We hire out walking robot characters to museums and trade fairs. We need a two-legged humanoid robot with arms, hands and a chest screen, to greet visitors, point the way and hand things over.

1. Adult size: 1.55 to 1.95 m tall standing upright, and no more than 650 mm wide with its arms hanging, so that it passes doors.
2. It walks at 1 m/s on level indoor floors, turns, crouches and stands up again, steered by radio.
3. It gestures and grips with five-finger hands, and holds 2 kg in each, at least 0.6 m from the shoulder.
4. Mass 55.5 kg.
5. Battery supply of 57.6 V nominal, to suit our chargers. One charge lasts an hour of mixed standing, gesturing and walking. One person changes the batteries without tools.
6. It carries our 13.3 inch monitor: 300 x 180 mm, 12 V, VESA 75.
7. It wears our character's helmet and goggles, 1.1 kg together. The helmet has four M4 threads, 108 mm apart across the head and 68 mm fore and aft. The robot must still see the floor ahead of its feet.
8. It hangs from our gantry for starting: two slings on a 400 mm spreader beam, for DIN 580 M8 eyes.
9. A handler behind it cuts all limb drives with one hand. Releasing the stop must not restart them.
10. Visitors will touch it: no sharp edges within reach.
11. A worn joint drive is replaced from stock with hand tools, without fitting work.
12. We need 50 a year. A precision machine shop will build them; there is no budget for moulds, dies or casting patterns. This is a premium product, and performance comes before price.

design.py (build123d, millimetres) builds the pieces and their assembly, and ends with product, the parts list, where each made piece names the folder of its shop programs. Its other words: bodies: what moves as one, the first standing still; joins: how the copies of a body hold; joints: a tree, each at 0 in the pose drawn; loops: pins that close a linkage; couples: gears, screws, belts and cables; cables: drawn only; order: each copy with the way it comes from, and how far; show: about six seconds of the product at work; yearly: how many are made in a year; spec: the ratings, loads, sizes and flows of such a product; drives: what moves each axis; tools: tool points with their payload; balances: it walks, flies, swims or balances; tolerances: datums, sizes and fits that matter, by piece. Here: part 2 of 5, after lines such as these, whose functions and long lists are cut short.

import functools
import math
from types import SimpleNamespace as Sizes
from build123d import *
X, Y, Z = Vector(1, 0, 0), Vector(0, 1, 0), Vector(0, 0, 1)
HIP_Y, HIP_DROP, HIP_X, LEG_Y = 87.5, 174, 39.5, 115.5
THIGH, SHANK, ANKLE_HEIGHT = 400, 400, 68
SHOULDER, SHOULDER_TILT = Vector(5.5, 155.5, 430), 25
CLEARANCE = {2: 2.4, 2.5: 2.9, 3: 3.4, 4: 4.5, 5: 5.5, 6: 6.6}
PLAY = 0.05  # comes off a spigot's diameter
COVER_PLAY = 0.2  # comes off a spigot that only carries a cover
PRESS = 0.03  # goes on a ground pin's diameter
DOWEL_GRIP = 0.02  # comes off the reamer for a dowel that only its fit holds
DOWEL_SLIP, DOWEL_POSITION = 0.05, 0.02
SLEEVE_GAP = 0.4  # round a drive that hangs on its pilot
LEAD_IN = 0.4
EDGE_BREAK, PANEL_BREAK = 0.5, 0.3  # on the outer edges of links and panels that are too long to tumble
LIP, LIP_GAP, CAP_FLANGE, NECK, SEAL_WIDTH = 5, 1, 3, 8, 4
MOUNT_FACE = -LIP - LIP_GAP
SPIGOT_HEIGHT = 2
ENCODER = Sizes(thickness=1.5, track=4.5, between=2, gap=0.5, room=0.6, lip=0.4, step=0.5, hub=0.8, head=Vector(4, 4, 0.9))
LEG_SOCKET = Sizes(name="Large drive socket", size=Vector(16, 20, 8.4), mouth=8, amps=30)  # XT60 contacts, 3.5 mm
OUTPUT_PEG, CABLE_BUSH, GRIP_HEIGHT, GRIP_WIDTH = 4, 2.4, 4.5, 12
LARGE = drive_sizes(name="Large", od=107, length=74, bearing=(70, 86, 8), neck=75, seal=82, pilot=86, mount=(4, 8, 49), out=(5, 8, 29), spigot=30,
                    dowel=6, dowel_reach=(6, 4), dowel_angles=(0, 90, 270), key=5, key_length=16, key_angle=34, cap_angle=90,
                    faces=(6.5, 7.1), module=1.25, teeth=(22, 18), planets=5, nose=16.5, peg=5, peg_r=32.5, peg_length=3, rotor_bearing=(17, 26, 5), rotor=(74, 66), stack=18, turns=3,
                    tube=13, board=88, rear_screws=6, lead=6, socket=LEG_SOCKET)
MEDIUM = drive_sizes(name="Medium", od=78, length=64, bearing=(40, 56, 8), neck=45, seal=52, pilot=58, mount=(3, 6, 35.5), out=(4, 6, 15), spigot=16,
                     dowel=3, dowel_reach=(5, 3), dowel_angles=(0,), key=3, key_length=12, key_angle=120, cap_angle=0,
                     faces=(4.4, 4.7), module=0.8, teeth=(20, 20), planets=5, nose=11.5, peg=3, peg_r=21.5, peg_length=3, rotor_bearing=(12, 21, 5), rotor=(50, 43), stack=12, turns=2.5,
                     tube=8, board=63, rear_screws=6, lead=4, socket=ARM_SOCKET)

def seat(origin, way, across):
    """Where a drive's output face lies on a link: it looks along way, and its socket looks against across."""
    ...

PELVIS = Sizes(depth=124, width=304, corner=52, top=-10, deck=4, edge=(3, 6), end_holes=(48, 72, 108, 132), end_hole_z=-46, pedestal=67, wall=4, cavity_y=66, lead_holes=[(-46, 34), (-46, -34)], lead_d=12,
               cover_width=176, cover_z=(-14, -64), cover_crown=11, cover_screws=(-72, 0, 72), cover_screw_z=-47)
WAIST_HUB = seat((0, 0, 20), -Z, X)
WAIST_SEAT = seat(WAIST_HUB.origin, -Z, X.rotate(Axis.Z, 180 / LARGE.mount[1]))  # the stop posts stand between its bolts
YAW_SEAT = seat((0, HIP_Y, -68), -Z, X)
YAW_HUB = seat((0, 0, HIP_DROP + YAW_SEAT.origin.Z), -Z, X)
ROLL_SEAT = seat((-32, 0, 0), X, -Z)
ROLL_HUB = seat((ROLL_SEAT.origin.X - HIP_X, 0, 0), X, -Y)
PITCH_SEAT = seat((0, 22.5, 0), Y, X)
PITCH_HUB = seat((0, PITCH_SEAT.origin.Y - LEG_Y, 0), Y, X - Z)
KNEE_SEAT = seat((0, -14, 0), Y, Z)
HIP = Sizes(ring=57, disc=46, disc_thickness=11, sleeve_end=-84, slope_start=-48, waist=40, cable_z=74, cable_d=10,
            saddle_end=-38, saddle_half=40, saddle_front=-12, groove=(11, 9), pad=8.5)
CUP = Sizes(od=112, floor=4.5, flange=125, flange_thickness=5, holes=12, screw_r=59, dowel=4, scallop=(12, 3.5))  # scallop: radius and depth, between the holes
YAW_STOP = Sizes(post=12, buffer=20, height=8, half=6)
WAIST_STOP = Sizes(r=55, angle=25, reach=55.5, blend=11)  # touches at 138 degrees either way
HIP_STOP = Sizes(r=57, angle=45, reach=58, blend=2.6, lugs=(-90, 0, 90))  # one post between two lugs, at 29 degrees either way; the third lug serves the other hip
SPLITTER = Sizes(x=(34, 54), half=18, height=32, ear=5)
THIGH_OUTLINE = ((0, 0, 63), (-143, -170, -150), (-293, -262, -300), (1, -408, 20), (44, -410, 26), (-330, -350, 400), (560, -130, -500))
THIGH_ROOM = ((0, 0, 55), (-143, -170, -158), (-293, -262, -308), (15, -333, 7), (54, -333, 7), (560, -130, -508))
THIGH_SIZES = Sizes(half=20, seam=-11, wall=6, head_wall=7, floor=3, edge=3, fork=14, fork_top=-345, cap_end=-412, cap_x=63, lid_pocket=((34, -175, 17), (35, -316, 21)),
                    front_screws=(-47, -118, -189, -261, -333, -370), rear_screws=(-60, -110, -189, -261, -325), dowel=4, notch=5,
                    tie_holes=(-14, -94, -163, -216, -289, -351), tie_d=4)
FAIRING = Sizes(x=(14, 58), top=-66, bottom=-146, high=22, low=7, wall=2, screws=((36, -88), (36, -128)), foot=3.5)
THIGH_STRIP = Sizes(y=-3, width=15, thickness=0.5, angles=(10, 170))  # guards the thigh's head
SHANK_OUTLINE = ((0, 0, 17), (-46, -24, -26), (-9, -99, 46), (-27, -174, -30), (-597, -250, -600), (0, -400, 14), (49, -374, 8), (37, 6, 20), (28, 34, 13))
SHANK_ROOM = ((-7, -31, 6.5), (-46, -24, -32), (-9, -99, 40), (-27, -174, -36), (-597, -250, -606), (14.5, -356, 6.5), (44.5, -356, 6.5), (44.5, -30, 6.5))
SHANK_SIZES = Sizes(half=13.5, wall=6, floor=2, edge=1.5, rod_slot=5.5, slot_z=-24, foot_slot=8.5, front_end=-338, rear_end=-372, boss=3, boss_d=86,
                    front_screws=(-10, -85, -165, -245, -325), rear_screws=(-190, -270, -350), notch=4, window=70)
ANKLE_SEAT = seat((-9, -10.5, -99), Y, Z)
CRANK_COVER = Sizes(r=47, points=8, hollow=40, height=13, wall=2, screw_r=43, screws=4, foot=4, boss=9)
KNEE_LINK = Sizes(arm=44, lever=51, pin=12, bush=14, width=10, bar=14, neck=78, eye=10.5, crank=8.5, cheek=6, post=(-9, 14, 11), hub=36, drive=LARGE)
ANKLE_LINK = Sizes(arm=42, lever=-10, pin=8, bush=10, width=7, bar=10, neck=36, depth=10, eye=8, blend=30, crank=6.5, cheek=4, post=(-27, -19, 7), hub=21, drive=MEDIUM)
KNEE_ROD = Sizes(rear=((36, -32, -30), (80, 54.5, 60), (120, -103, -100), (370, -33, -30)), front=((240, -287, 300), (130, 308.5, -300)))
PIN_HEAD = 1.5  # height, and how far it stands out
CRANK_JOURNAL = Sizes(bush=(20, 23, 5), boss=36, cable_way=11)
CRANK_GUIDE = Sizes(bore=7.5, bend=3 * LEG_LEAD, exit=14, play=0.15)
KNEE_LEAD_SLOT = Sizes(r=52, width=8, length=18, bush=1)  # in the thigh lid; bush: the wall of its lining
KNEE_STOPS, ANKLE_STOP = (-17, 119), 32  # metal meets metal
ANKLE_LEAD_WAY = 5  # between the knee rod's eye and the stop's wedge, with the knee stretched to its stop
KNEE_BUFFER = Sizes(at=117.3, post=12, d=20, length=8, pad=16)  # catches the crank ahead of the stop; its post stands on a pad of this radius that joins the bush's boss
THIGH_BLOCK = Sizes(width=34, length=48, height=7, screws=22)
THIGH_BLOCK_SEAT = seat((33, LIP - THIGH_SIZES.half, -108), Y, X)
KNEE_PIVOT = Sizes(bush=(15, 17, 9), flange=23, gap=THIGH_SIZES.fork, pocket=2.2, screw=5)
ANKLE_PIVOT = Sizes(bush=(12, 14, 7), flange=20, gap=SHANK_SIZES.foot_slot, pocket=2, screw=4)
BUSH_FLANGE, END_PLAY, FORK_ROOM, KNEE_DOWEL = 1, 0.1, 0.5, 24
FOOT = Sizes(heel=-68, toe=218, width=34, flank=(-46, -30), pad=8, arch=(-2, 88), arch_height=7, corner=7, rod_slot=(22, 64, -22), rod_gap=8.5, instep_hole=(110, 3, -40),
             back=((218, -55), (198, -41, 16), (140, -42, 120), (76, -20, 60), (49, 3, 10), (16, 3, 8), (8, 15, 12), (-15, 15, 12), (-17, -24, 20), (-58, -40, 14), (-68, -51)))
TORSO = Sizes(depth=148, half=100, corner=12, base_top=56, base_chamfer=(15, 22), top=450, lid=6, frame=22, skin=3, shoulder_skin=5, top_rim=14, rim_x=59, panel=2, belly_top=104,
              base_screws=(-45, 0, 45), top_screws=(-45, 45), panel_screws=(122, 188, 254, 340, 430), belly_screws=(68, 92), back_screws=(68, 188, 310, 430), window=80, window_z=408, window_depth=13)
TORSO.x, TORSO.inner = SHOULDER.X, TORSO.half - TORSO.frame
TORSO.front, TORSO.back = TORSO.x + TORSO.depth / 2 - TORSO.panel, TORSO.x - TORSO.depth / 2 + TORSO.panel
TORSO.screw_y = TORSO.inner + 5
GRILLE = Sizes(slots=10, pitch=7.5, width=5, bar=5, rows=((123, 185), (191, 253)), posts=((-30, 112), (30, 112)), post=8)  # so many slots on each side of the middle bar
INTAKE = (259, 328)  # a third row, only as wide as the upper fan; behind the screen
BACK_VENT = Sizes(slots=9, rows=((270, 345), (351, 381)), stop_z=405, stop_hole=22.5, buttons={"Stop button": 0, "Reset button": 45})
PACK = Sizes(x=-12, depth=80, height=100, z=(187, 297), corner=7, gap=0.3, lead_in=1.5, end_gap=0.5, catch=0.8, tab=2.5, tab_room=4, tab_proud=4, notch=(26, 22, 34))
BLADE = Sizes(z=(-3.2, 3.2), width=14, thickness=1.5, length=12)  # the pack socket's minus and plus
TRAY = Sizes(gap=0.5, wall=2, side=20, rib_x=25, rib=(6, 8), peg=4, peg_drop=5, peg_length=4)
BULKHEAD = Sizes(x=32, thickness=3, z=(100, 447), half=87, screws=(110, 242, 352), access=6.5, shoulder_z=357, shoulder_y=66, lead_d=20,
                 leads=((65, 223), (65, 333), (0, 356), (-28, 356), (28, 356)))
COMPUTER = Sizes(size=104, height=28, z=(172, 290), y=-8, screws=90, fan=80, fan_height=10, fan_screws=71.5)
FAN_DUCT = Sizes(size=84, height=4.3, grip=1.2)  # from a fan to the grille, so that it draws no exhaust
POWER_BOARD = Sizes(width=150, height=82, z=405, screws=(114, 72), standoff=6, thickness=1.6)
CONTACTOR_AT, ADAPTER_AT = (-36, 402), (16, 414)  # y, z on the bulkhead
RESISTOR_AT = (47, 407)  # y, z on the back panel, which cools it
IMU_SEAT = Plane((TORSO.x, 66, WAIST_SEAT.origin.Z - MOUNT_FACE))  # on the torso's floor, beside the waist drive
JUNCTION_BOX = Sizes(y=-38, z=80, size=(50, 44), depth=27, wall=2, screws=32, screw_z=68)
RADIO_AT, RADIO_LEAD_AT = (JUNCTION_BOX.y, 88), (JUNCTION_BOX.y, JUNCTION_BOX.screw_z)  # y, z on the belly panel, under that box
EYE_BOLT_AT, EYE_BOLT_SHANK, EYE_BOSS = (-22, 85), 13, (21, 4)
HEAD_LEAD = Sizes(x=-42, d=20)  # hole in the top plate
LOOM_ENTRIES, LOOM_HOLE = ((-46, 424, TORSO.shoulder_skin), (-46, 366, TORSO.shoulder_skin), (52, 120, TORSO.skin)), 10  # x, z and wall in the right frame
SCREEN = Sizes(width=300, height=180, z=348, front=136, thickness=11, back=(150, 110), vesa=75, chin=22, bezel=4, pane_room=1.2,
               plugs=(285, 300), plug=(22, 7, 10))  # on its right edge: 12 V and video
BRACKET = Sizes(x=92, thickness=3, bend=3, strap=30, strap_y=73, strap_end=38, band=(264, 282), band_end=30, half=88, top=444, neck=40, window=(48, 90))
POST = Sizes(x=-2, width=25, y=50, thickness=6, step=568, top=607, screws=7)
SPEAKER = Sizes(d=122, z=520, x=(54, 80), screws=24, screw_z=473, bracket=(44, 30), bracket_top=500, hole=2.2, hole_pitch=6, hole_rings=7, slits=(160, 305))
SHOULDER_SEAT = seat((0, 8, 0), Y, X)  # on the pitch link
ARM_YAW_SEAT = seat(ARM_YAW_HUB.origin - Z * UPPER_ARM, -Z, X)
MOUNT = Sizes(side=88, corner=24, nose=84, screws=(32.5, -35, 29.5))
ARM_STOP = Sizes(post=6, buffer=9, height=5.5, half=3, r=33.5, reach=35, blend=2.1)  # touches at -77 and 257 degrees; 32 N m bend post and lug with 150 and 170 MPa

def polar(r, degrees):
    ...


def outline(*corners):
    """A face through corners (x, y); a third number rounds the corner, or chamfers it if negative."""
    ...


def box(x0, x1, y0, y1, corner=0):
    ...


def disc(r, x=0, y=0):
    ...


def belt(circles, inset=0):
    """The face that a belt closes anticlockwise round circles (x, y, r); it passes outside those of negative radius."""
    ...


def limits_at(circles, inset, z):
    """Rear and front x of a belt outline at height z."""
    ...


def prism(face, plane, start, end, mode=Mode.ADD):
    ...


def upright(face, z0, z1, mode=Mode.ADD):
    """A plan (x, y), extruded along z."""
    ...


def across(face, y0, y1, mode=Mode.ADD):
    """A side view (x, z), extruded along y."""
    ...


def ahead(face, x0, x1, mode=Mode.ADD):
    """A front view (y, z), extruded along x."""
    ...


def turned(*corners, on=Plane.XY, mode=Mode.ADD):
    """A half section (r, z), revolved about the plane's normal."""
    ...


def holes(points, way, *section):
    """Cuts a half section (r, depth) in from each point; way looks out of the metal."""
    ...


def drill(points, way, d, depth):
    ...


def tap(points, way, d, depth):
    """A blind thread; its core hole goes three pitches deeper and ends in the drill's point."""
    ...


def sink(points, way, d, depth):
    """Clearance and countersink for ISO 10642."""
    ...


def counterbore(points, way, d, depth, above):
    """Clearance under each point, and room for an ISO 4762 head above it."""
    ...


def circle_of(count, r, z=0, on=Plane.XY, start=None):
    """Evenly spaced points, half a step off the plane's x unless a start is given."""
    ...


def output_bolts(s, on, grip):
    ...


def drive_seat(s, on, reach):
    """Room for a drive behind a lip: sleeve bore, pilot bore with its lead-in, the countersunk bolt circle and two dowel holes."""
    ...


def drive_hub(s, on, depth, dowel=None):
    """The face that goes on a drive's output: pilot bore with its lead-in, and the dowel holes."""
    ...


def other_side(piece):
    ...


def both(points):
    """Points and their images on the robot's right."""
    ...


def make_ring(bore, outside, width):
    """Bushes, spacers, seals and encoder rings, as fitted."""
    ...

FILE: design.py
def make_read_head():
    with BuildPart() as part:
        Box(*ENCODER.head, align=(Align.CENTER, Align.CENTER, Align.MAX))
    return part.part


def lead_grip_ends(s):
    return -1.2 * s.tube, 0.35 * s.tube


def make_lead_grip(s):
    """The moulded end of the lead through the bore: it covers the solder lands, holds the lead and its sleeve on the axis, and takes their twist."""
    with BuildPart() as part:
        upright(box(*lead_grip_ends(s), -GRIP_WIDTH / 2, GRIP_WIDTH / 2, 1), 0, GRIP_HEIGHT)
    return part.part


def make_flat_lead_grip():
    """The moulded end of the knee's own lead, on the lands that the other large drives have their socket on."""
    length, width, _ = LEG_SOCKET.size
    with BuildPart() as part:
        upright(box(-length / 4, length / 2, -width / 2, width / 2, 1), 0, LARGE.board_back + LARGE.length)
    return part.part


def make_socket(socket, upright_mouth=False):
    (length, width, height), wall = socket.size, 0.7
    half = width / 2 - wall
    mouth = outline((-half, wall), (half, wall, -height / 4), (half, height - wall, -height / 4), (-half, height - wall))  # keyed
    with BuildPart() as part:
        if upright_mouth:
            upright(box(-height / 2, height / 2, -width / 2, width / 2), 0, length)
            prism(mouth, Plane((height / 2, 0, 0), x_dir=Y), length - socket.mouth, length, Mode.SUBTRACT)
        else:
            upright(box(-length / 2, length / 2, -width / 2, width / 2), 0, height)
            ahead(mouth, -length / 2, socket.mouth - length / 2, Mode.SUBTRACT)
    return part.part


# ================================================================ pelvis and hips
def pelvis_cover_screws(x):
    return [Vector(x, y, PELVIS.cover_screw_z) for y in PELVIS.cover_screws]


SPLITTER_SCREWS = both([(sum(SPLITTER.x) / 2, SPLITTER.half + SPLITTER.ear, PELVIS.top - PELVIS.deck)])


def with_lug(r, reach, half, blend, angle=0):
    """The circles of a belt round a hub with one stop lug."""
    root = math.sqrt((r + blend) ** 2 - (half + blend) ** 2) + 0.1
    lug, (c, s) = [(root, -half - blend, -blend), (reach - 1, 1 - half, 1), (reach - 1, half - 1, 1), (root, half + blend, -blend)], polar(1, angle)
    return [(0, 0, r)] + [(c * x - s * y, s * x + c * y, radius) for x, y, radius in lug]


HIP_POSTS = both([YAW_SEAT.origin + Vector(*polar(HIP_STOP.r, HIP_STOP.angle), LIP_GAP)])
WAIST_POSTS = both([WAIST_SEAT.origin + Vector(*polar(WAIST_STOP.r, WAIST_STOP.angle), LIP_GAP)])
ARM_POSTS = [ARM_YAW_SEAT.origin + Vector(-ARM_STOP.r, 0, LIP_GAP)]


def stop_posts(stop, points):
    """They hang from the face of a drive's lip."""
    for p in points:
        turned((0, 0), (stop.post / 2, 0), (stop.post / 2, -stop.height, -LEAD_IN), (0, -stop.height), on=Plane(p))


def make_stop_buffer(stop):
    return make_ring(stop.post + PLAY, stop.buffer, stop.height)


def make_pelvis():
    p, bottom, ceiling = PELVIS, YAW_SEAT.origin.Z + LIP_GAP, PELVIS.top - PELVIS.deck
    x, y = p.depth / 2, p.width / 2
    with BuildPart() as part:
        upright(box(-x, x, -y, y, p.corner), bottom, p.top)
        for end, radius in zip((0, -1), p.edge):
            fillet(part.faces().sort_by(Axis.Z)[end].edges(), radius)
        for angle in p.end_holes:
            for side in (1, -1):
                way = Vector(*polar(1, side * angle))
                centre = Vector(math.copysign(x - p.corner, way.X), side * (y - p.corner), p.end_hole_z)
                drill([centre + way * p.corner], way, 4, 5)
        upright(belt(with_lug(p.pedestal / 2, WAIST_STOP.reach, YAW_STOP.half, WAIST_STOP.blend, 180)), p.top, WAIST_HUB.origin.Z)
        stop_posts(YAW_STOP, HIP_POSTS)
        keep = LARGE.od / 2 + 2.2  # the wall round each yaw drive
        reach = x - p.wall - 7
        cavity = belt([(reach, -p.cavity_y + 18, 7), (reach, p.cavity_y - 18, 7), (0, HIP_Y, -keep), (-reach, p.cavity_y - 18, 7), (-reach, -p.cavity_y + 18, 7), (0, -HIP_Y, -keep)])
        upright(cavity, bottom, ceiling, Mode.SUBTRACT)
        for side in (1, -1):
            drive_seat(LARGE, seat((0, side * HIP_Y, YAW_SEAT.origin.Z), -Z, X), p.top - bottom - LIP)
        drive_hub(LARGE, WAIST_HUB, WAIST_HUB.origin.Z - ceiling)
        drill(output_bolts(LARGE, WAIST_HUB, 0), Z, CLEARANCE[5], WAIST_HUB.origin.Z - ceiling)
        drill([(*at, p.top) for at in p.lead_holes], Z, p.lead_d, p.deck)
        drill(SPLITTER_SCREWS, -Z, 3, p.deck)
        for side in (1, -1):
            screws = pelvis_cover_screws(side * x)
            drill(screws[1:2], X * side, 3, p.wall)
            tap(screws[::2], X * side, 3, 4.5)
    return part.part


def make_pelvis_cover():
    p, x = PELVIS, PELVIS.depth / 2
    (top, bottom), half, front = p.cover_z, p.cover_width / 2, x + p.cover_crown
    with BuildPart() as part:
        across(outline((x, bottom), (x + 3, bottom), (front, bottom + 13, 24), (front, top - 19, 34), (x + 1.5, top - 2), (x, top - 2)), -half, half)
        upright(outline((x, -half), (x + 3, -half), (front, 8 - half, 6), (front + 1, 0), (front, half - 8, 6), (x + 3, half), (x, half)), bottom, top, Mode.INTERSECT)
        counterbore(pelvis_cover_screws(x + 3), X, 3, 3, p.cover_crown)
    return part.part


def make_splitter():
    """Bought fuse block: the trunk from the waist, and a fuse and a plug for each leg."""
    s, top = SPLITTER, SPLITTER_SCREWS[0].Z
    with BuildPart() as part:
        upright(box(*s.x, -s.half - 2 * s.ear, s.half + 2 * s.ear, 2), top - 2, top)
        upright(box(*s.x, -s.half, s.half, 2), top - s.height, top - 2)
        drill(SPLITTER_SCREWS, Z, CLEARANCE[3], 2)
    return part.part


def make_hip_yaw_link():
    """Hangs under the yaw drive and holds the roll drive behind the hip."""
    h, top, face = HIP, YAW_HUB.origin.Z, ROLL_SEAT.origin.X - LIP_GAP
    under = top - h.disc_thickness
    with BuildPart() as part:
        ahead(belt([(0, 0, h.ring), (h.disc + h.waist, h.cable_z, -h.waist), (h.disc, top, 0), (-h.disc, top, 0), (-h.disc - h.waist, h.cable_z, -h.waist)]), h.sleeve_end, face)
        across(outline((h.slope_start + 8, top), (h.sleeve_end, top), (h.sleeve_end, h.ring + 1), (h.slope_start, top - 6, 12)), -h.ring, h.ring, Mode.SUBTRACT)
        lugs = [circle for angle in HIP_STOP.lugs for circle in with_lug(h.disc, HIP_STOP.reach, YAW_STOP.half, HIP_STOP.blend, angle)]
        upright(belt([*lugs[1:], (face, h.disc, 0), (face, -h.disc, 0)]), under, top)
        drive_seat(LARGE, ROLL_SEAT, face - LIP - h.sleeve_end)
        drive_hub(LARGE, YAW_HUB, h.disc_thickness)
        drill(output_bolts(LARGE, YAW_HUB, 0), Z, CLEARANCE[5], h.disc_thickness)
        ahead(box(-34, 34, h.ring + 5, under - 6, 11), face - 13, face, Mode.SUBTRACT)
        drill([(face, 0, h.cable_z)], X, h.cable_d, face - h.sleeve_end)
    return part.part


def hip_roll_bolts():
    """The six of the eight holes that a driver reaches past the pitch drive's ring."""
    return [p for p in output_bolts(LARGE, ROLL_HUB, HIP.pad) if p.Y < PITCH_SEAT.origin.Y + MOUNT_FACE]


def make_hip_roll_link():
    """A saddle on the roll drive's output, with the ring that holds the pitch drive."""
    h, back, face = HIP, ROLL_HUB.origin.X, PITCH_SEAT.origin.Y - LIP_GAP
    with BuildPart() as part:
        across(belt([(0, 0, h.ring), (back + 6, h.saddle_half - 6, 6), (back + 6, 6 - h.saddle_half, 6)]), h.saddle_end, face)
        across(box(h.saddle_front, h.ring + 1, -h.ring - 1, h.ring + 1), h.saddle_end, face - LIP, Mode.SUBTRACT)
        drive_seat(LARGE, PITCH_SEAT, face - LIP - h.saddle_end)
        drive_hub(LARGE, ROLL_HUB, 20)
        counterbore(hip_roll_bolts(), X, 5, h.pad, 25)
        across(box(back + h.groove[1], -30, -h.groove[0] / 2, h.groove[0] / 2, 5.4), h.saddle_end, 0, Mode.SUBTRACT)  # cable way
    return part.part


CUP_LENGTH = -THIGH_SIZES.half - PITCH_HUB.origin.Y


def cup_dowels(z, on=Plane.XY):
    """One lies behind the knee's rod, where no driver would reach a screw."""
    return circle_of(2, CUP.screw_r, z, on, 0)


def cup_screws(z, on=Plane.XY):
    return [p for k, p in enumerate(circle_of(CUP.holes, CUP.screw_r, z, on, 0)) if k % (CUP.holes // 2)]


def make_knee_cup():
    """Joins the pitch drive's output to the thigh, round the knee drive."""
    c, bore = CUP, (LARGE.od + SLEEVE_GAP) / 2
    with BuildPart() as part:
        turned((0, 0), (c.od / 2, 0, -1.5), (c.od / 2, CUP_LENGTH - c.flange_thickness), (c.flange / 2, CUP_LENGTH - c.flange_thickness, -LEAD_IN), (c.flange / 2, CUP_LENGTH),
               (bore, CUP_LENGTH, -LEAD_IN), (bore, c.floor), (0, c.floor))
        for p in circle_of(c.holes, c.flange / 2 + c.scallop[0] - c.scallop[1]):
            upright(disc(c.scallop[0], p.X, p.Y), CUP_LENGTH - c.flange_thickness, CUP_LENGTH, Mode.SUBTRACT)
        drive_hub(LARGE, Plane.XY, c.floor, c.floor)
        sink(output_bolts(LARGE, Plane.XY, c.floor), Z, 5, c.floor)
        drill(cup_screws(CUP_LENGTH), Z, 3, c.flange_thickness)  # tapped through
        drill(cup_dowels(CUP_LENGTH), Z, c.dowel, c.flange_thickness)
    return part.part


# ================================================================ thigh and shank
def rim_screws(shape, sizes, y):
    """Screws in the middle of the wall: (point, the way to the edge)."""
    return [(Vector(limits_at(shape, sizes.wall / 2, z)[k], y, z), way) for k, way, rows in ((1, 1, sizes.front_screws), (0, -1, sizes.rear_screws)) for z in rows]


def shell_dowels(y):
    """They keep the crank's bush in line with its drive."""
    return [Vector(side * (THIGH_OUTLINE[0][2] - THIGH_SIZES.head_wall / 2), y, 0) for side in (1, -1)]


def beside_crank_eye(link, angle, distance):
    """The point (x, z) that lies so far ahead of the crank's eye, with the joint at this angle."""
    (x, z), (dx, dz) = polar(link.arm, link.lever - angle), polar(link.eye + distance, link.lever - angle - 90)
    return x + dx, z + dz


BUFFER_AT = beside_crank_eye(KNEE_LINK, KNEE_BUFFER.at, KNEE_BUFFER.d / 2)


def notch_screws(screws, face, depth):
    """Clearance holes whose heads lie in notches that open to the edge."""
    for p, way in screws:
        across(belt([(p.X, p.Z, 3.2), (p.X + way * 12, p.Z, 3.2)]), face, p.Y, Mode.SUBTRACT)
    drill([p for p, _ in screws], -Y, CLEARANCE[3], depth)


def pivot_cheek(pivot, z, side, outside):
    """The pin's pocket, and the countersink for its screw."""
    drill([(0, side * pivot.gap, z)], -Y * side, pivot.bush[0], pivot.pocket)
    sink([(0, side * outside, z)], Y * side, pivot.screw, outside - pivot.gap)


def bush_seat(pivot, side):
    """The recess and the lead-in for a flanged bush, in the link that turns in the fork."""
    face, flange, bore = pivot.gap - FORK_ROOM, pivot.flange / 2 + 0.5, pivot.bush[1] / 2
    sunk = BUSH_FLANGE + END_PLAY - FORK_ROOM
    holes([(0, side * face, 0)], Y * side, (flange, 0), (flange, sunk), (bore + 0.8, sunk), (bore, sunk + 0.8))


def knee_stop():
    """The rear wall ends in a wedge between the cheeks: the shank's nose meets its front, the shank's back its underside."""
    (_, _, r), (back_x, back_z, back_r), *_, (nose_x, nose_z, nose_r) = SHANK_OUTLINE
    nose = math.degrees(math.atan2(nose_z, nose_x) + math.acos((r - nose_r) / math.hypot(nose_x, nose_z))) - KNEE_STOPS[0]
    back = math.degrees(math.atan2(back_z, back_x) - math.acos((r - back_r) / math.hypot(back_x, back_z))) + 360 - KNEE_STOPS[1]
    tip = Vector(*polar(r / math.cos(math.radians(nose - back) / 2), (nose + back) / 2)) - Y * THIGH
    front, rear = tip + Vector(*polar(22, nose - 90)), tip + Vector(*polar(30, back + 90))
    return outline((tip.X, tip.Y, 0.5), (front.X, front.Y, 3), (front.X, front.Y + 26), (rear.X, front.Y + 26), (rear.X, rear.Y))


def ankle_lead_way():
    """A hollow in the wedge, along the rod's eye and neck; the face that the shank's outer cheek meets stays whole."""
    x, z = polar(KNEE_LINK.arm, KNEE_LINK.lever - KNEE_STOPS[0])
    return belt([(x, z - THIGH, KNEE_LINK.eye + ANKLE_LEAD_WAY), (x, z - THIGH + KNEE_LINK.neck / 2, ANKLE_LEAD_WAY)])


def thigh_hollow(y0, y1):
    """The room inside the walls, and the knee's fork."""
    t, ((x, z, r), *rest) = THIGH_SIZES, THIGH_OUTLINE
    fork = outline((-60, t.fork_top), (t.cap_x - 8, t.fork_top, 7), (t.cap_x, t.fork_top - 25), (t.cap_x, t.cap_end), (100, t.cap_end), (100, -460), (-60, -460))
    for room in (belt([(x, z, r + t.wall - t.head_wall), *rest], t.wall), fork):
        across(room - knee_stop(), y0, y1, Mode.SUBTRACT)


@functools.cache
def make_left_thigh_shell():
    t, (_, seat_d, seat_depth) = THIGH_SIZES, CRANK_JOURNAL.bush
    floor = t.half - t.floor
    with BuildPart() as part:
        across(belt(THIGH_OUTLINE), t.seam, t.half)
        chamfer(part.faces().sort_by(Axis.Y)[-1].edges(), t.edge)
        thigh_hollow(t.seam, t.fork)
        across(ankle_lead_way(), t.seam, SHANK_SIZES.rod_slot, Mode.SUBTRACT)
        across(belt(THIGH_ROOM), t.fork, floor, Mode.SUBTRACT)
        across(belt([(0, 0, CRANK_JOURNAL.boss / 2), (*BUFFER_AT, KNEE_BUFFER.pad)]), t.fork, floor)
        across(disc(CRANK_JOURNAL.boss / 2), floor - seat_depth, floor)
        holes([(0, floor - seat_depth, 0)], -Y, (seat_d / 2 + LEAD_IN, 0), (seat_d / 2, LEAD_IN), (seat_d / 2, seat_depth))
        across(disc(KNEE_BUFFER.post / 2, *BUFFER_AT), t.fork - KNEE_BUFFER.length, t.fork)
        pivot_cheek(KNEE_PIVOT, -THIGH, 1, t.half)
        tap([p for p, _ in rim_screws(THIGH_OUTLINE, t, t.seam)], -Y, 3, 8.5)
        drill(shell_dowels(t.seam), -Y, t.dowel + DOWEL_SLIP, t.dowel + 1)
        drill([(limits_at(THIGH_OUTLINE, 0, z)[1] + 1, 3, z) for z in t.tie_holes], X, t.tie_d, t.head_wall + 3)
    return part.part


def make_thigh_strip():
    s, r = THIGH_STRIP, THIGH_OUTLINE[0][2]
    sector = outline((0, 0), polar(2 * r, s.angles[0]), (0, 2 * r), polar(2 * r, s.angles[1]))
    with BuildPart() as part:
        across((disc(r + s.thickness) - disc(r)) & sector, -s.width / 2, s.width / 2)
    return part.part


def thigh_block_screws(z, on=Plane.XY):
    return circle_of(2, THIGH_BLOCK.screws / 2, z, on, 0)


def knee_lead_slot(at=0, inset=0):
    slot = KNEE_LEAD_SLOT
    return belt([(side * (slot.length - slot.width) / 2, at, slot.width / 2) for side in (1, -1)], inset)


def make_knee_lead_bush():
    """Lines the thigh lid's slot for the knee's flat lead."""
    with BuildPart() as part:
        upright(knee_lead_slot(inset=COVER_PLAY / 2), 0, LIP)
        upright(knee_lead_slot(inset=COVER_PLAY / 2 + KNEE_LEAD_SLOT.bush), 0, LIP, Mode.SUBTRACT)
        fillet(part.faces().sort_by(Axis.Z)[-1].inner_wires()[0].edges(), LEAD_IN)
    return part.part


@functools.cache
def make_left_thigh_lid():
    t, floor = THIGH_SIZES, LIP - THIGH_SIZES.half
    screws, dowels = cup_screws(CUP_LENGTH, PITCH_HUB), cup_dowels(CUP_LENGTH, PITCH_HUB)
    with BuildPart() as part:
        across(belt(THIGH_OUTLINE), -t.half, t.seam)
        chamfer(part.faces().sort_by(Axis.Y)[0].edges(), EDGE_BREAK)
        thigh_hollow(-t.fork, t.seam)
        across(belt(THIGH_ROOM), floor, -t.fork, Mode.SUBTRACT)
        across(belt(t.lid_pocket), t.floor - t.half, -t.fork, Mode.SUBTRACT)
        pivot_cheek(KNEE_PIVOT, -THIGH, -1, t.half)
        drive_seat(LARGE, KNEE_SEAT, 0)
        across(knee_lead_slot(-KNEE_LEAD_SLOT.r), -t.half, floor, Mode.SUBTRACT)
        for p in screws + dowels:  # the cup's screws are driven from the open thigh
            across(belt([(p.X, p.Z, 3), (0.9 * p.X, 0.9 * p.Z, 3)]), floor, t.seam, Mode.SUBTRACT)
        drill(screws, -Y, CLEARANCE[3], LIP)
        drill(dowels, -Y, CUP.dowel + DOWEL_SLIP, LIP)
        drill(shell_dowels(t.seam), Y, t.dowel, t.dowel + 0.5)
        drill([(x, -t.half, z) for x, z in FAIRING.screws], -Y, 3, LIP)  # tapped through
        sink(thigh_block_screws(-LIP, THIGH_BLOCK_SEAT), -Y, 3, LIP)
        notch_screws(rim_screws(THIGH_OUTLINE, t, t.notch - t.half), -t.half, t.half)
    return part.part


def make_thigh_block():
    """Bought fuse block: the leads of hip, knee and ankle plug in here, the ankle's behind a fuse of its own."""
    b = THIGH_BLOCK
    with BuildPart() as part:
        upright(box(-b.width / 2, b.width / 2, -b.length / 2, b.length / 2, 3), 0, b.height)
        drill(thigh_block_screws(0), -Z, 3, b.height)
    return part.part


@functools.cache
def make_left_thigh_fairing():
    f, face = FAIRING, -THIGH_SIZES.half
    with BuildPart() as part:
        for inset, mode in ((0, Mode.ADD), (f.wall, Mode.SUBTRACT)):
            top, bottom = f.top - inset, f.bottom + inset
            ahead(outline((face, top), (face - f.high + inset, top, 4 - inset), (face - f.low + inset, bottom + 8, 12), (face - 0.01, bottom), (face, bottom)), f.x[0] + inset, f.x[1] - inset, mode)
        for x, z in f.screws:
            across(disc(5, x, z), face - f.low - (f.high - f.low) * (z - f.bottom - 13) / (f.top - f.bottom - 8) + 0.5, face)
        counterbore([(x, face - f.foot, z) for x, z in f.screws], -Y, 3, f.foot, f.high)
    return part.part


def lever(link):
    """The rod's pin on the driven link, from the pivot."""
    x, z = polar(link.arm, link.lever)
    return Vector(x, 0, z)


def crank_cover_screws(y):
    return circle_of(CRANK_COVER.screws, CRANK_COVER.screw_r, y - ANKLE_SEAT.origin.Y, ANKLE_SEAT)


def shank_inside(side):
    """What both halves share: the room for crank and rods, the knee's bush seat and the ankle's cheek."""
    k = SHANK_SIZES
    across(belt(SHANK_ROOM), 0, side * (k.half - k.floor), Mode.SUBTRACT)
    across(outline((-60, k.slot_z - 8), (51, k.slot_z - 8), (51, 14), (80, 14), (80, 70), (-60, 70)), 0, side * k.rod_slot, Mode.SUBTRACT)
    across(outline((-40, k.rear_end), (14, k.rear_end), (14, k.front_end), (80, k.front_end), (80, -430), (-40, -430)), 0, side * k.foot_slot, Mode.SUBTRACT)
    drill([(0, side * k.half, 0)], Y * side, KNEE_PIVOT.bush[1], k.half)
    bush_seat(KNEE_PIVOT, side)
    drill([lever(KNEE_LINK)], -Y * side, KNEE_LINK.pin, KNEE_DOWEL / 2 + 0.2)  # blind, so that the rod's dowel is shut in
    pivot_cheek(ANKLE_PIVOT, -SHANK, side, k.half)


@functools.cache
def make_left_inner_shank():
    k, motor = SHANK_SIZES, ANKLE_SEAT.origin
    with BuildPart() as part:
        across(belt(SHANK_OUTLINE), -k.half, 0)
        chamfer(part.faces().sort_by(Axis.Y)[0].edges(), EDGE_BREAK)
        across(disc(k.boss_d / 2, motor.X, motor.Z), -k.half - k.boss, -k.half)
        chamfer(part.faces().sort_by(Axis.Y)[0].edges(), EDGE_BREAK)
        shank_inside(-1)
        stop = [(motor.X + x, motor.Z + z, 4) for x, z in (beside_crank_eye(ANKLE_LINK, ANKLE_STOP, reach) for reach in (4.6, 8))]
        across(belt(stop), k.floor - k.half, motor.Y + ANKLE_LINK.crank)  # the crank's toe-down stop
        drive_seat(MEDIUM, ANKLE_SEAT, 0)
        notch_screws(rim_screws(SHANK_OUTLINE, k, k.notch - k.half), -k.half, k.half)
    return part.part


@functools.cache
def make_left_outer_shank():
    k, motor = SHANK_SIZES, ANKLE_SEAT.origin
    with BuildPart() as part:
        across(belt(SHANK_OUTLINE), 0, k.half)
        chamfer(part.faces().sort_by(Axis.Y)[-1].edges(), k.edge)
        shank_inside(1)
        for p in crank_cover_screws(0):
            if p.X > motor.X:  # these two stand on the thin floor
                across(disc(CRANK_COVER.boss / 2, p.X, p.Z), k.foot_slot, k.half - k.floor)
        across(disc(k.window / 2, motor.X, motor.Z), 0, k.half, Mode.SUBTRACT)
        tap([p for p, _ in rim_screws(SHANK_OUTLINE, k, 0)], -Y, 3, 8)
        drill(crank_cover_screws(k.half), Y, 3, k.half)  # tapped through
    return part.part


def make_crank_cover():
    """The scalloped cap over the ankle crank."""
    c = CRANK_COVER
    with BuildPart() as part:
        upright(belt([circle for k in range(c.points) for circle in ((*polar(c.r - 5, 45 * k), 5), (*polar(c.r - 4 + c.hollow, 45 * k + 22.5), -c.hollow))]), 0, c.height)
        chamfer(part.faces().sort_by(Axis.Z)[-1].edges(), 1.5)
        upright(disc(SHANK_SIZES.window / 2), 0, c.height - c.wall, Mode.SUBTRACT)
        counterbore(circle_of(c.screws, c.screw_r, c.foot), Z, 3, c.foot, c.height)
    return part.part


def crank_height(link):
    return link.crank + link.width + 2 * FORK_ROOM + link.cheek


def crank_bolts(link):
    """Those of the output's holes that the outer cheek leaves open."""
    return [p for p in output_bolts(link.drive, Plane.XY, link.crank) if p.X > link.post[1] or abs(p.Y) > 2 * link.eye]


def make_crank(link):
    """A fork: the rod's eye lies between two cheeks, which both carry the pin."""
    s, top, (throat, back, half) = link.drive, crank_height(link), link.post
    with BuildPart() as part:
        upright(belt([(0, 0, link.hub), (-link.arm, 0, link.eye)]), 0, link.crank)
        upright(belt([(back - 2, 2 - half, 2), (back - 2, half - 2, 2), (-link.arm, 0, link.eye)]), link.crank, top)
        upright(box(-2 * link.arm, throat, -link.hub, link.hub), link.crank, top - link.cheek, Mode.SUBTRACT)
        if link is KNEE_LINK:
            r, end, way = (CRANK_JOURNAL.bush[0] - PLAY) / 2, top + CRANK_JOURNAL.bush[2], CRANK_JOURNAL.cable_way / 2
            turned((0, top), (r, top), (r, end, -LEAD_IN), (0, end))
            upright(belt([(0, 0, way), (back, 0, way)]), 0, top - link.cheek, Mode.SUBTRACT)
        drive_hub(s, Plane.XY, SPIGOT_HEIGHT + CABLE_BUSH + 0.1 if link is KNEE_LINK else link.crank, link.crank)
        sink(crank_bolts(link), Z, s.out[0], link.crank)
        drill([(-link.arm, 0, 0)], -Z, link.pin, top)
        drill([(-link.arm, 0, 0)], -Z, link.pin + 2 * PIN_HEAD + 0.5, PIN_HEAD)
    return part.part

def make_knee_crank_guide():
    """The knee's cable bush, with a bent channel that lines the crank's slot and lets the lead out clear of the steel."""
    g, link = CRANK_GUIDE, KNEE_LINK
    r, rim, top = CRANK_JOURNAL.cable_way / 2 - g.play, LARGE.spigot / 2 - g.play, crank_height(link) - link.cheek - g.play
    with BuildPart() as part:
        turned((0, SPIGOT_HEIGHT), (rim, SPIGOT_HEIGHT), (rim, SPIGOT_HEIGHT + CABLE_BUSH, -LEAD_IN), (0, SPIGOT_HEIGHT + CABLE_BUSH))
        upright(belt([(0, 0, r), (link.post[1], 0, r)]), SPIGOT_HEIGHT, top)
        with Locations(Pos(g.bend, 0, g.exit - g.bend) * Rot(90, 0, 0) * Rot(0, 0, -90)):
            Torus(g.bend, g.bore / 2, mode=Mode.SUBTRACT)
    return part.part


def make_crank_pin(link):
    """Pressed through both cheeks from the drive's side; its head is then shut in between crank and link."""
    r, head = link.pin / 2, crank_height(link) - PIN_HEAD
    with BuildPart() as part:
        turned((0, 0), (r + PRESS / 2, 0, -0.5), (r + PRESS / 2, head), (r + PIN_HEAD, head), (r + PIN_HEAD, head + PIN_HEAD, -0.5), (0, head + PIN_HEAD))
    return part.part


def rod_length(link):
    return THIGH if link is KNEE_LINK else (Vector(0, ANKLE_SEAT.origin.Y, -SHANK) - ANKLE_SEAT.origin).length


def rod_flanks(link):
    if link is KNEE_LINK:
        return KNEE_ROD.rear, KNEE_ROD.front
    ends = (link.blend, rod_length(link) - link.blend)
    return [[(x, -side * (link.depth / 2 + link.blend), -link.blend) for x in ends[::side]] for side in (1, -1)]


def make_rod(link):
    """Along x from the crank's eye."""
    length, (rear, front) = rod_length(link), rod_flanks(link)
    shape = belt([(0, 0, link.eye), *rear, (length, 0, link.eye), *front])
    with BuildPart() as part:
        upright(shape, -link.width / 2, link.width / 2)
        upright(shape & box(link.neck, length - link.neck, -link.arm, link.arm), -link.bar / 2, link.bar / 2)
        for x in (0, length):
            holes([(x, 0, link.width / 2)], Z, (link.bush / 2 + 0.3, 0), (link.bush / 2, 0.3), (link.bush / 2, link.width))
    return part.part


def make_pivot_pin(pivot):
    r, half = (pivot.bush[0] - PLAY) / 2, pivot.gap + pivot.pocket
    with BuildPart() as part:
        turned((0, -half), (r, -half, -0.5), (r, half, -0.5), (0, half))
        drill([(0, 0, half)], Z, pivot.screw, 2 * half)  # tapped through
    return part.part


# ================================================================ foot
def foot_plan(x0, x1):
    half = FOOT.width / 2
    return outline((x0, -half, FOOT.corner), (x1, -half, FOOT.corner), (x1, half, FOOT.corner), (x0, half, FOOT.corner))


def make_foot():
    f, sole, half = FOOT, FOOT.pad - ANKLE_HEIGHT, ANKLE_PIVOT.gap - FORK_ROOM
    with BuildPart() as part:
        across(outline((f.heel, sole), (f.arch[0], sole), (f.arch[0] + 22, sole + f.arch_height, 40), (f.arch[1] - 22, sole + f.arch_height, 40), (f.arch[1], sole), (f.toe, sole),
                       *f.back), -f.width / 2, f.width / 2)
        upright(foot_plan(f.heel, f.toe), sole, 20, Mode.INTERSECT)
        for side in (1, -1):
            ahead(outline((side * f.width / 2, f.flank[0]), (side * half, f.flank[1]), (side * half, 20), (side * f.width / 2, 20)), f.heel, f.toe, Mode.SUBTRACT)
        upright(belt([(x, 0, f.rod_gap / 2) for x in f.rod_slot[:2]]), f.rod_slot[2], 20, Mode.SUBTRACT)
        x, d, floor = f.instep_hole
        drill([(x, 0, 0)], Z, d, -floor)
        drill([(0, half, 0)], Y, ANKLE_PIVOT.bush[1], 2 * half)
        for side in (1, -1):
            bush_seat(ANKLE_PIVOT, side)
        drill([lever(ANKLE_LINK) + Y * half], Y, ANKLE_LINK.pin - DOWEL_GRIP, 2 * half)
    return part.part


def sole_pad(x0, x1):
    with BuildPart() as part:
        upright(foot_plan(x0, x1), 0, FOOT.pad)
    return part.part


def make_heel_pad():
    return sole_pad(FOOT.heel, FOOT.arch[0])


def make_toe_pad():
    return sole_pad(FOOT.arch[1], FOOT.toe)


# ================================================================ torso
def torso_plan():
    t = TORSO
    x0, x1, y, c = t.back, t.front, t.half, t.corner
    return outline((x0, -y, -c), (x1, -y, -c), (x1, y, -c), (x0, y, -c))


def frame_end_screws(z):
    return [Vector(TORSO.x + x, TORSO.inner + 8, z) for x in (TORSO.base_screws if z < TORSO.top else TORSO.top_screws)]


def panel_screws(x, rows):
    return [Vector(x, TORSO.screw_y, z) for z in rows]


BASE_SCREW_Z = TORSO.base_top - 8


def make_torso_base():
    """The floor of the belly: it holds the waist drive and carries both side frames."""
    t, bottom = TORSO, WAIST_SEAT.origin.Z + LIP_GAP
    (in_y, up_z) = t.base_chamfer
    with BuildPart() as part:
        upright(torso_plan(), bottom, t.base_top)
        ahead(outline((in_y - t.half, bottom), (t.half - in_y, bottom), (t.half, bottom + up_z), (t.half, t.base_top), (-t.half, t.base_top), (-t.half, bottom + up_z)), t.back, t.front, Mode.INTERSECT)
        upright(box(t.back + 4, t.front - 4, -t.inner, t.inner, 14), bottom + LIP, t.base_top, Mode.SUBTRACT)
        drive_seat(LARGE, WAIST_SEAT, 0)
        stop_posts(YAW_STOP, WAIST_POSTS)
        sink(imu_screws(), -Z, 3, LIP)
        counterbore(both(frame_end_screws(BASE_SCREW_Z)), -Z, 5, 8, BASE_SCREW_Z - bottom)
    return part.part


def mount_base():
    """The shoulder mount's slanted foot, in the pitch drive's own axes."""
    tilt = math.radians(SHOULDER_TILT)
    normal = Vector(0, math.sin(tilt), math.cos(tilt))
    return Plane(normal * (TORSO.half - SHOULDER.Y - SHOULDER_SEAT.origin.Y * math.cos(tilt)), x_dir=X, z_dir=normal)


def mount_screws():
    base, (x, *rows) = mount_base(), MOUNT.screws
    return [Vector(side * x, y, (base.origin.dot(base.z_dir) - y * base.z_dir.Y) / base.z_dir.Z) for y in rows for side in (1, -1)]


SHOULDER_PLANE = Plane(Pos(SHOULDER) * Rot(SHOULDER_TILT, 0, 0) * SHOULDER_SEAT.location)


def pack_window(z, gap):
    p = PACK
    return box(p.x - p.depth / 2 - gap, p.x + p.depth / 2 + gap, z - p.height / 2 - gap, z + p.height / 2 + gap, p.corner + gap)


def pack_socket_at(z):
    return Vector(PACK.x + (PACK.depth - PACK.notch[0]) / 2 - 3, TORSO.half - TORSO.skin, z + (PACK.height - PACK.notch[1]) / 2 - 3)


def pack_socket_screws(z):
    return [pack_socket_at(z) + Vector(x, TORSO.skin, 0) for x in (-5.5, 5.5)]


def tray_pegs(y, z):
    return [Vector(PACK.x + side * TRAY.rib_x, y, z - PACK.height / 2 - TRAY.peg_drop) for side in (1, -1)]


def pack_blades(at, play, mode):
    """The socket's blades, or the slots whose contacts bear on both their faces."""
    half, root = BLADE.width / 2 + play, at.Y - PACK.notch[2]
    for z in BLADE.z:
        across(box(at.X - half, at.X + half, at.Z + z - BLADE.thickness / 2, at.Z + z + BLADE.thickness / 2), root - BLADE.length - play, root, mode)


def make_pack_tray():
    """Guides a pack's floor and sides from the window to the pocket."""
    t, half, floor = TRAY, TORSO.inner - 0.2, -PACK.height / 2
    with BuildPart() as part:
        across(pack_window(0, t.gap + t.wall) & box(-100, 100, -100, floor + t.side), -half, half)
        for p in tray_pegs(0, 0):
            across(box(p.X - t.rib[0] / 2, p.X + t.rib[0] / 2, floor - t.rib[1], floor), -half, half)
            turned((0, -half - t.peg_length), (t.peg / 2, -half - t.peg_length, -0.6), (t.peg / 2, half + t.peg_length, -0.6), (0, half + t.peg_length), on=Plane(p, z_dir=Y))
        across(pack_window(0, t.gap), -half, half, Mode.SUBTRACT)
    return part.part


def side_frame(windows):
    """The left frame; the right one has windows where this has pockets for the packs."""
    t, b, skin = TORSO, BULKHEAD, TORSO.half - TORSO.skin
    rear, front, bottom = t.x - t.rim_x, t.x + t.rim_x, t.base_top + 14
    with BuildPart() as part:
        upright(torso_plan() & box(-200, 200, t.inner, 200), t.base_top, t.top)
        for z in PACK.z:
            across(pack_window(z, PACK.gap), t.inner, t.half if windows else skin, Mode.SUBTRACT)
        if not windows:
            chamfer([edge for mouth in part.faces().sort_by(Axis.Y)[0].inner_wires() for edge in mouth.edges()], PACK.lead_in)
        drill([p for z in PACK.z for p in tray_pegs(t.inner, z)], -Y, TRAY.peg + 0.2, TRAY.peg_length + 1)
        across(box(rear, b.x - 11, bottom, PACK.z[0] - PACK.height / 2 - 10, 6.5), t.inner, skin, Mode.SUBTRACT)
        across(box(b.x, front, bottom, b.shoulder_z + 8, 6.5), t.inner, skin, Mode.SUBTRACT)  # the bulkhead is screwed to its rear wall
        across(box(rear, front, b.shoulder_z, t.top - t.top_rim, 6.5), t.inner, t.half - t.shoulder_skin, Mode.SUBTRACT)
        tap(panel_screws(b.x, b.screws), X, 3, 7)
        drill(panel_screws(t.front, b.screws), X, b.access, t.front - front)  # for the driver; the grille covers them
        shoulder = [SHOULDER_PLANE.from_local_coords(p) for p in mount_screws()]
        across(disc(t.window / 2, t.x, t.window_z), t.half - t.window_depth, t.half, Mode.SUBTRACT)  # the pitch drive's rear and its cable
        counterbore([p - Y * t.shoulder_skin for p in shoulder], -Y, 4, t.shoulder_skin, t.frame)
        tap(frame_end_screws(t.base_top), -Z, 5, 9)
        tap(frame_end_screws(t.top), Z, 4, 8)
        drill([(*EYE_BOLT_AT, t.top)], Z, 9, t.top_rim)  # room for the eye bolt's tip
        tap(panel_screws(t.front, t.panel_screws + t.belly_screws), X, 3, 7)
        tap(panel_screws(t.back, t.back_screws), -X, 3, 7)
        drill([band_screw(t.half)], Y, 3, t.skin)  # tapped through
        if windows:
            drill([(x, t.half, z) for x, z, _ in LOOM_ENTRIES], Y, LOOM_HOLE, t.shoulder_skin)
        else:
            sink([p for z in PACK.z for p in pack_socket_screws(z)], Y, 3, t.skin)
    return part.part


def make_left_side_frame():
    return side_frame(False)


def make_right_side_frame():
    return other_side(side_frame(True))


LID_TOP = TORSO.top + TORSO.lid
EYE_BOLTS = both([(*EYE_BOLT_AT, LID_TOP + EYE_BOSS[1])])


def post_screws(z):
    return [Vector(POST.x + x, POST.y, z) for x in (-POST.screws, POST.screws)]


def strap_screws(z):
    return [Vector(x, BRACKET.strap_y - 4, z) for x in (BRACKET.strap_end + 7, TORSO.front - 10)]


def speaker_bracket_screws(z):
    return [Vector(SPEAKER.x[0] - SPEAKER.bracket[1] + 8, SPEAKER.screws / 2, z)]


def make_top_plate():
    t = TORSO
    with BuildPart() as part:
        upright(torso_plan(), t.top, LID_TOP)
        chamfer(part.faces().sort_by(Axis.Z)[-1].edges(), 1)
        for p in EYE_BOLTS:
            upright(disc(EYE_BOSS[0] / 2, p.X, p.Y), LID_TOP, p.Z)
        sink(both(frame_end_screws(LID_TOP)), Z, 4, t.lid)
        drill(both(post_screws(LID_TOP)), Z, CLEARANCE[3], t.lid)
        drill(both(strap_screws(LID_TOP) + speaker_bracket_screws(LID_TOP)), Z, 3, t.lid)  # tapped through
        drill(EYE_BOLTS, Z, 8, t.lid + EYE_BOSS[1])  # tapped through, for DIN 580 M8
        drill([(HEAD_LEAD.x, 0, LID_TOP)], Z, HEAD_LEAD.d, t.lid)
    return part.part


def slot_places(count):
    """Two banks, one on each side of the middle bar."""
    return [side * ((GRILLE.bar + GRILLE.width) / 2 + k * GRILLE.pitch) for side in (-1, 1) for k in range(count)]


def panel(z0, z1, rows, slots=(), more=(), edge=PANEL_BREAK):
    """A flat panel, lying: u across the torso, v up. slots: their places across, and their ends."""
    half = TORSO.half - TORSO.corner
    with BuildPart() as part:
        upright(box(-half, half, z0 + 0.2, z1 - 0.2, 1), 0, TORSO.panel)
        for places, (v0, v1) in slots:
            with BuildSketch():
                with Locations([(u, (v0 + v1) / 2) for u in places]):
                    RectangleRounded(GRILLE.width, v1 - v0, 1)
            extrude(amount=TORSO.panel, mode=Mode.SUBTRACT)
        if edge:
            chamfer(part.faces().sort_by(Axis.Z)[-1].edges(), edge)
        drill([(side * TORSO.screw_y, z, TORSO.panel) for z in rows for side in (1, -1)], Z, CLEARANCE[3], TORSO.panel)
        for u, v, d in more:
            drill([(u, v, TORSO.panel)], Z, d, TORSO.panel)
    return part.part


def make_grille():
    places = slot_places(GRILLE.slots)
    intake = [u for u in places if abs(u - COMPUTER.y) < COMPUTER.fan / 2]
    return panel(TORSO.belly_top, TORSO.top, TORSO.panel_screws, [*((places, row) for row in GRILLE.rows), (intake, INTAKE)], [(*at, CLEARANCE[3]) for at in GRILLE.posts])


GRILLE_POST = TORSO.front - BULKHEAD.x - BULKHEAD.thickness


def make_grille_post():
    """Behind the two screws at the grille's lower edge"""
    with BuildPart() as part:
        upright(disc(GRILLE.post / 2), 0, GRILLE_POST)
        tap([(0, 0, 0)], -Z, 3, 8)
        tap([(0, 0, GRILLE_POST)], Z, 3, 8)
    return part.part


def make_belly_panel():
    screws = [(p.Y, p.Z) for p in junction_screws(0)] + unit_screws("Radio receiver", RADIO_AT)
    return panel(TORSO.base_top, TORSO.belly_top, TORSO.belly_screws, more=[(*at, CLEARANCE[3]) for at in screws] + [(*RADIO_LEAD_AT, LOOM_HOLE)], edge=0)


def make_back_panel():
    v, resistor = BACK_VENT, [(-y, z, CLEARANCE[3]) for y, z in unit_screws("Brake resistor", RESISTOR_AT)]
    return panel(TORSO.base_top, TORSO.top, TORSO.back_screws, [(slot_places(v.slots), row) for row in v.rows], [(u, v.stop_z, v.stop_hole) for u in v.buttons.values()] + resistor)


def junction_screws(x):
    return [Vector(x, JUNCTION_BOX.y + y * JUNCTION_BOX.screws / 2, JUNCTION_BOX.screw_z) for y in (-1, 1)]


def make_junction_box():
    """The small plastic box on the belly. It covers the radio receiver, which stands outside the torso's metal"""
    j, x = JUNCTION_BOX, TORSO.front + TORSO.panel
    (w, h), front = (v / 2 for v in j.size), x + j.depth
    with BuildPart() as part:
        ahead(box(j.y - w, j.y + w, j.z - h, j.z + h, 4), x, front)
        fillet(part.faces().sort_by(Axis.X)[-1].edges(), 2)
        ahead(box(j.y - w + j.wall, j.y + w - j.wall, j.z - h + j.wall, j.z + h - j.wall, 2), x, front - j.wall, Mode.SUBTRACT)
        for p in junction_screws(x):
            ahead(disc(4.5, p.Y, p.Z), x, front - j.wall)
        drill(junction_screws(x), -X, 2.2, 12)  # for thread-forming screws
    return part.part


def square_of(y, z, width, height):
    return [(y + a * width / 2, z + b * height / 2) for a in (-1, 1) for b in (-1, 1)]


def computer_screws(z):
    return square_of(COMPUTER.y, z, COMPUTER.screws, COMPUTER.screws)


def power_board_screws():
    return square_of(0, POWER_BOARD.z, *POWER_BOARD.screws)


def pair_at(at, span):
    return [(at[0] - span / 2, at[1]), (at[0] + span / 2, at[1])]


# Bought units in the chest: width, height, depth, and the span of their two screws
CHEST_UNITS = {"Contactor": ((30, 40, 34), 20), "Bus adapter": ((56, 26, 16), 44), "Radio receiver": ((40, 22, 10), 30), "Inertial unit": ((40, 22, 12), 30),
               "Brake resistor": ((56, 40, 20), 44)}
ON_BULKHEAD = {"Contactor": CONTACTOR_AT, "Bus adapter": ADAPTER_AT}


def unit_screws(name, at=(0, 0)):
    return pair_at(at, CHEST_UNITS[name][1])


def imu_screws():
    return [IMU_SEAT.from_local_coords((*p, -LIP)) for p in unit_screws("Inertial unit")]


def make_bulkhead():
    b, half = BULKHEAD, BULKHEAD.half
    with BuildPart() as part:
        upright(outline((-half, b.z[0], 1), (half, b.z[0], 1), (half, b.shoulder_z, 1), (b.shoulder_y, b.shoulder_z, 2), (b.shoulder_y, b.z[1], 3), (-b.shoulder_y, b.z[1], 3),
                        (-b.shoulder_y, b.shoulder_z, 2), (-half, b.shoulder_z, 1)), 0, b.thickness)
        screws = [p for z in COMPUTER.z for p in computer_screws(z)] + [p for name, at in ON_BULKHEAD.items() for p in unit_screws(name, at)] + list(GRILLE.posts)
        sink([(*p, 0) for p in screws], -Z, 3, b.thickness)
        drill([(*p, 0) for p in power_board_screws()], -Z, 3, b.thickness)  # tapped through
        drill([(*p, 0) for p in b.leads], -Z, b.lead_d, b.thickness)
        drill([(p.Y, p.Z, 0) for p in both(panel_screws(0, b.screws))], -Z, CLEARANCE[3], b.thickness)
    return part.part


def make_power_board():
    p = POWER_BOARD
    with BuildPart() as part:
        upright(box(-p.width / 2, p.width / 2, -p.height / 2, p.height / 2, 2), 0, p.thickness)
        drill([(*at, p.thickness) for at in square_of(0, 0, *p.screws)], Z, 3.2, p.thickness)
    return part.part


def make_chest_unit(name):
    w, h, depth = CHEST_UNITS[name][0]
    with BuildPart() as part:
        upright(box(-w / 2, w / 2, -h / 2, h / 2, 3), 0, depth)
        chamfer(part.faces().sort_by(Axis.Z)[-1].edges(), 1.5)
        drill([(*p, 0) for p in unit_screws(name)], -Z, 3, 7)
    return part.part


def make_computer():
    c, half = COMPUTER, COMPUTER.size / 2
    with BuildPart() as part:
        upright(box(-half, half, -half, half, 5), 0, c.height)
        for k in range(-4, 5):  # the heat sink's channels run across, so that neither computer blows at the other
            upright(box(-half, half, k * 7 - 2, k * 7 + 2), c.height - 11, c.height, Mode.SUBTRACT)
        drill([(*p, 0) for p in square_of(0, 0, c.screws, c.screws)], -Z, 3, 7)
        drill([(*p, c.height) for p in square_of(0, 0, c.fan_screws, c.fan_screws)], Z, 3, 8)
    return part.part


def make_fan():
    c, half = COMPUTER, COMPUTER.fan / 2
    with BuildPart() as part:
        upright(box(-half, half, -half, half, 4), 0, c.fan_height)
        upright(disc(half - 2), 0, c.fan_height, Mode.SUBTRACT)
        upright(disc(15), 0, c.fan_height - 1)
        for k in range(7):
            upright(outline(polar(14, 360 * k / 7), polar(half - 1, 360 * k / 7 + 10), polar(half - 1, 360 * k / 7 + 32), polar(14, 360 * k / 7 + 30)), 3, 5)
        drill([(*p, c.fan_height) for p in square_of(0, 0, c.fan_screws, c.fan_screws)], Z, CLEARANCE[3], c.fan_height)
    return part.part


def make_fan_duct():
    c, d = COMPUTER, FAN_DUCT
    with BuildPart() as part:
        upright(box(-d.size / 2, d.size / 2, -d.size / 2, d.size / 2, 5) - disc(c.fan / 2 - 2), 0, d.height)
        counterbore([(*p, d.grip) for p in square_of(0, 0, c.fan_screws, c.fan_screws)], Z, 3, d.grip, d.height)
    return part.part


def make_battery_pack():
    """Slides in from the right, keyed by the socket's notch; two catches click behind the right frame, and let go when their tabs are pinched."""
    p, t, at = PACK, TORSO, pack_socket_at(0)
    with BuildPart() as part:
        across(pack_window(0, 0), -t.half, t.half - t.skin - p.end_gap)
        chamfer(part.faces().sort_by(Axis.Y)[-1].edges(), p.lead_in)
        across(box(at.X - p.notch[0] / 2 - p.end_gap, 100, at.Z - p.notch[1] / 2 - p.end_gap, 100), at.Y - p.notch[2] - p.end_gap, at.Y, Mode.SUBTRACT)
        pack_blades(at, p.end_gap, Mode.SUBTRACT)
        across(box(p.x - 28, p.x + 28, -32, 6, 8), -t.half, 14 - t.half, Mode.SUBTRACT)  # the grip
        across(box(p.x - 29, p.x + 29, -17, -9, 2), -t.half, 5 - t.half)
        for side in (1, -1):
            x = p.x + side * p.depth / 2
            root = 22 - t.inner
            upright(box(*sorted((x, x - side * (p.tab + p.tab_room))), -t.half, root), 16, 36, Mode.SUBTRACT)
            upright(box(*sorted((x, x - side * p.tab)), -t.half - p.tab_proud, root), 17, 35)
            upright(outline((x, 0.1 - t.inner), (x + side * (p.gap + p.catch), 0.1 - t.inner), (x, 6 - t.inner)), 17, 35)
    return part.part


def make_pack_socket():
    w, h, depth = PACK.notch
    with BuildPart() as part:
        across(box(-w / 2, w / 2, -h / 2, h / 2, 5), -depth, 0)
        chamfer(part.faces().sort_by(Axis.Y)[0].edges(), 2 * PACK.lead_in)
        pack_blades(Vector(), 0, Mode.ADD)
        drill([(x, 0, 0) for x in (-5.5, 5.5)], Y, 3, 7)
    return part.part


def make_stop_button():
    """For a 22 mm hole (IEC 60947-5-1); z = 0 is the panel's outer face."""
    with BuildPart() as part:
        turned((0, -30), (11, -30), (11, 0), (14.5, 0), (14.5, 6), (9, 6), (9, 12), (16, 12), (16, 20, 5), (0, 21))
    return part.part


def make_reset_button():
    """Flush, for the same hole and nut."""
    with BuildPart() as part:
        turned((0, -30), (11, -30), (11, 0), (14.5, 0), (14.5, 6, 1), (11, 6), (11, 5), (0, 5))
    return part.part


def make_stop_button_nut():
    return make_ring(22, 29, 5)


def make_eye_bolt():
    """DIN 580 M8."""
    with BuildPart() as part:
        turned((0, -EYE_BOLT_SHANK), (4, -EYE_BOLT_SHANK, -0.6), (4, 0), (10, 0), (10, 3), (7, 6), (0, 6))
        with Locations(Pos(0, 0, 18) * Rot(90, 0, 0)):
            Torus(14, 4)
    return part.part


# ================================================================ screen
def band_screw(y):
    return Vector(BULKHEAD.x + 20, y, sum(BRACKET.band) / 2)


def vesa_screws(x):
    return [Vector(x, *p) for p in square_of(0, SCREEN.z, SCREEN.vesa, SCREEN.vesa)]


def bent(corner, first, second):
    """Section of a right-angled bend in the bracket's sheet: its inside corner, and the far end of each leg."""
    t, r = BRACKET.thickness, BRACKET.bend
    (x, y), end_a, end_b = corner, first, second
    return outline((end_a, y), (x, y, r), (x, end_b), (x + t, end_b), (x + t, y + t, r + t), (end_a, y + t))


def screen_bracket_front():
    b, (w, h) = BRACKET, BRACKET.window
    between = b.strap_y - b.strap / 2
    return box(-b.half, b.half, b.band[0], b.top) - box(-between, between, b.top - b.neck, b.top + 10, 6) - box(-w / 2, w / 2, SCREEN.z - 2 * h / 3, SCREEN.z + h / 3, 8)
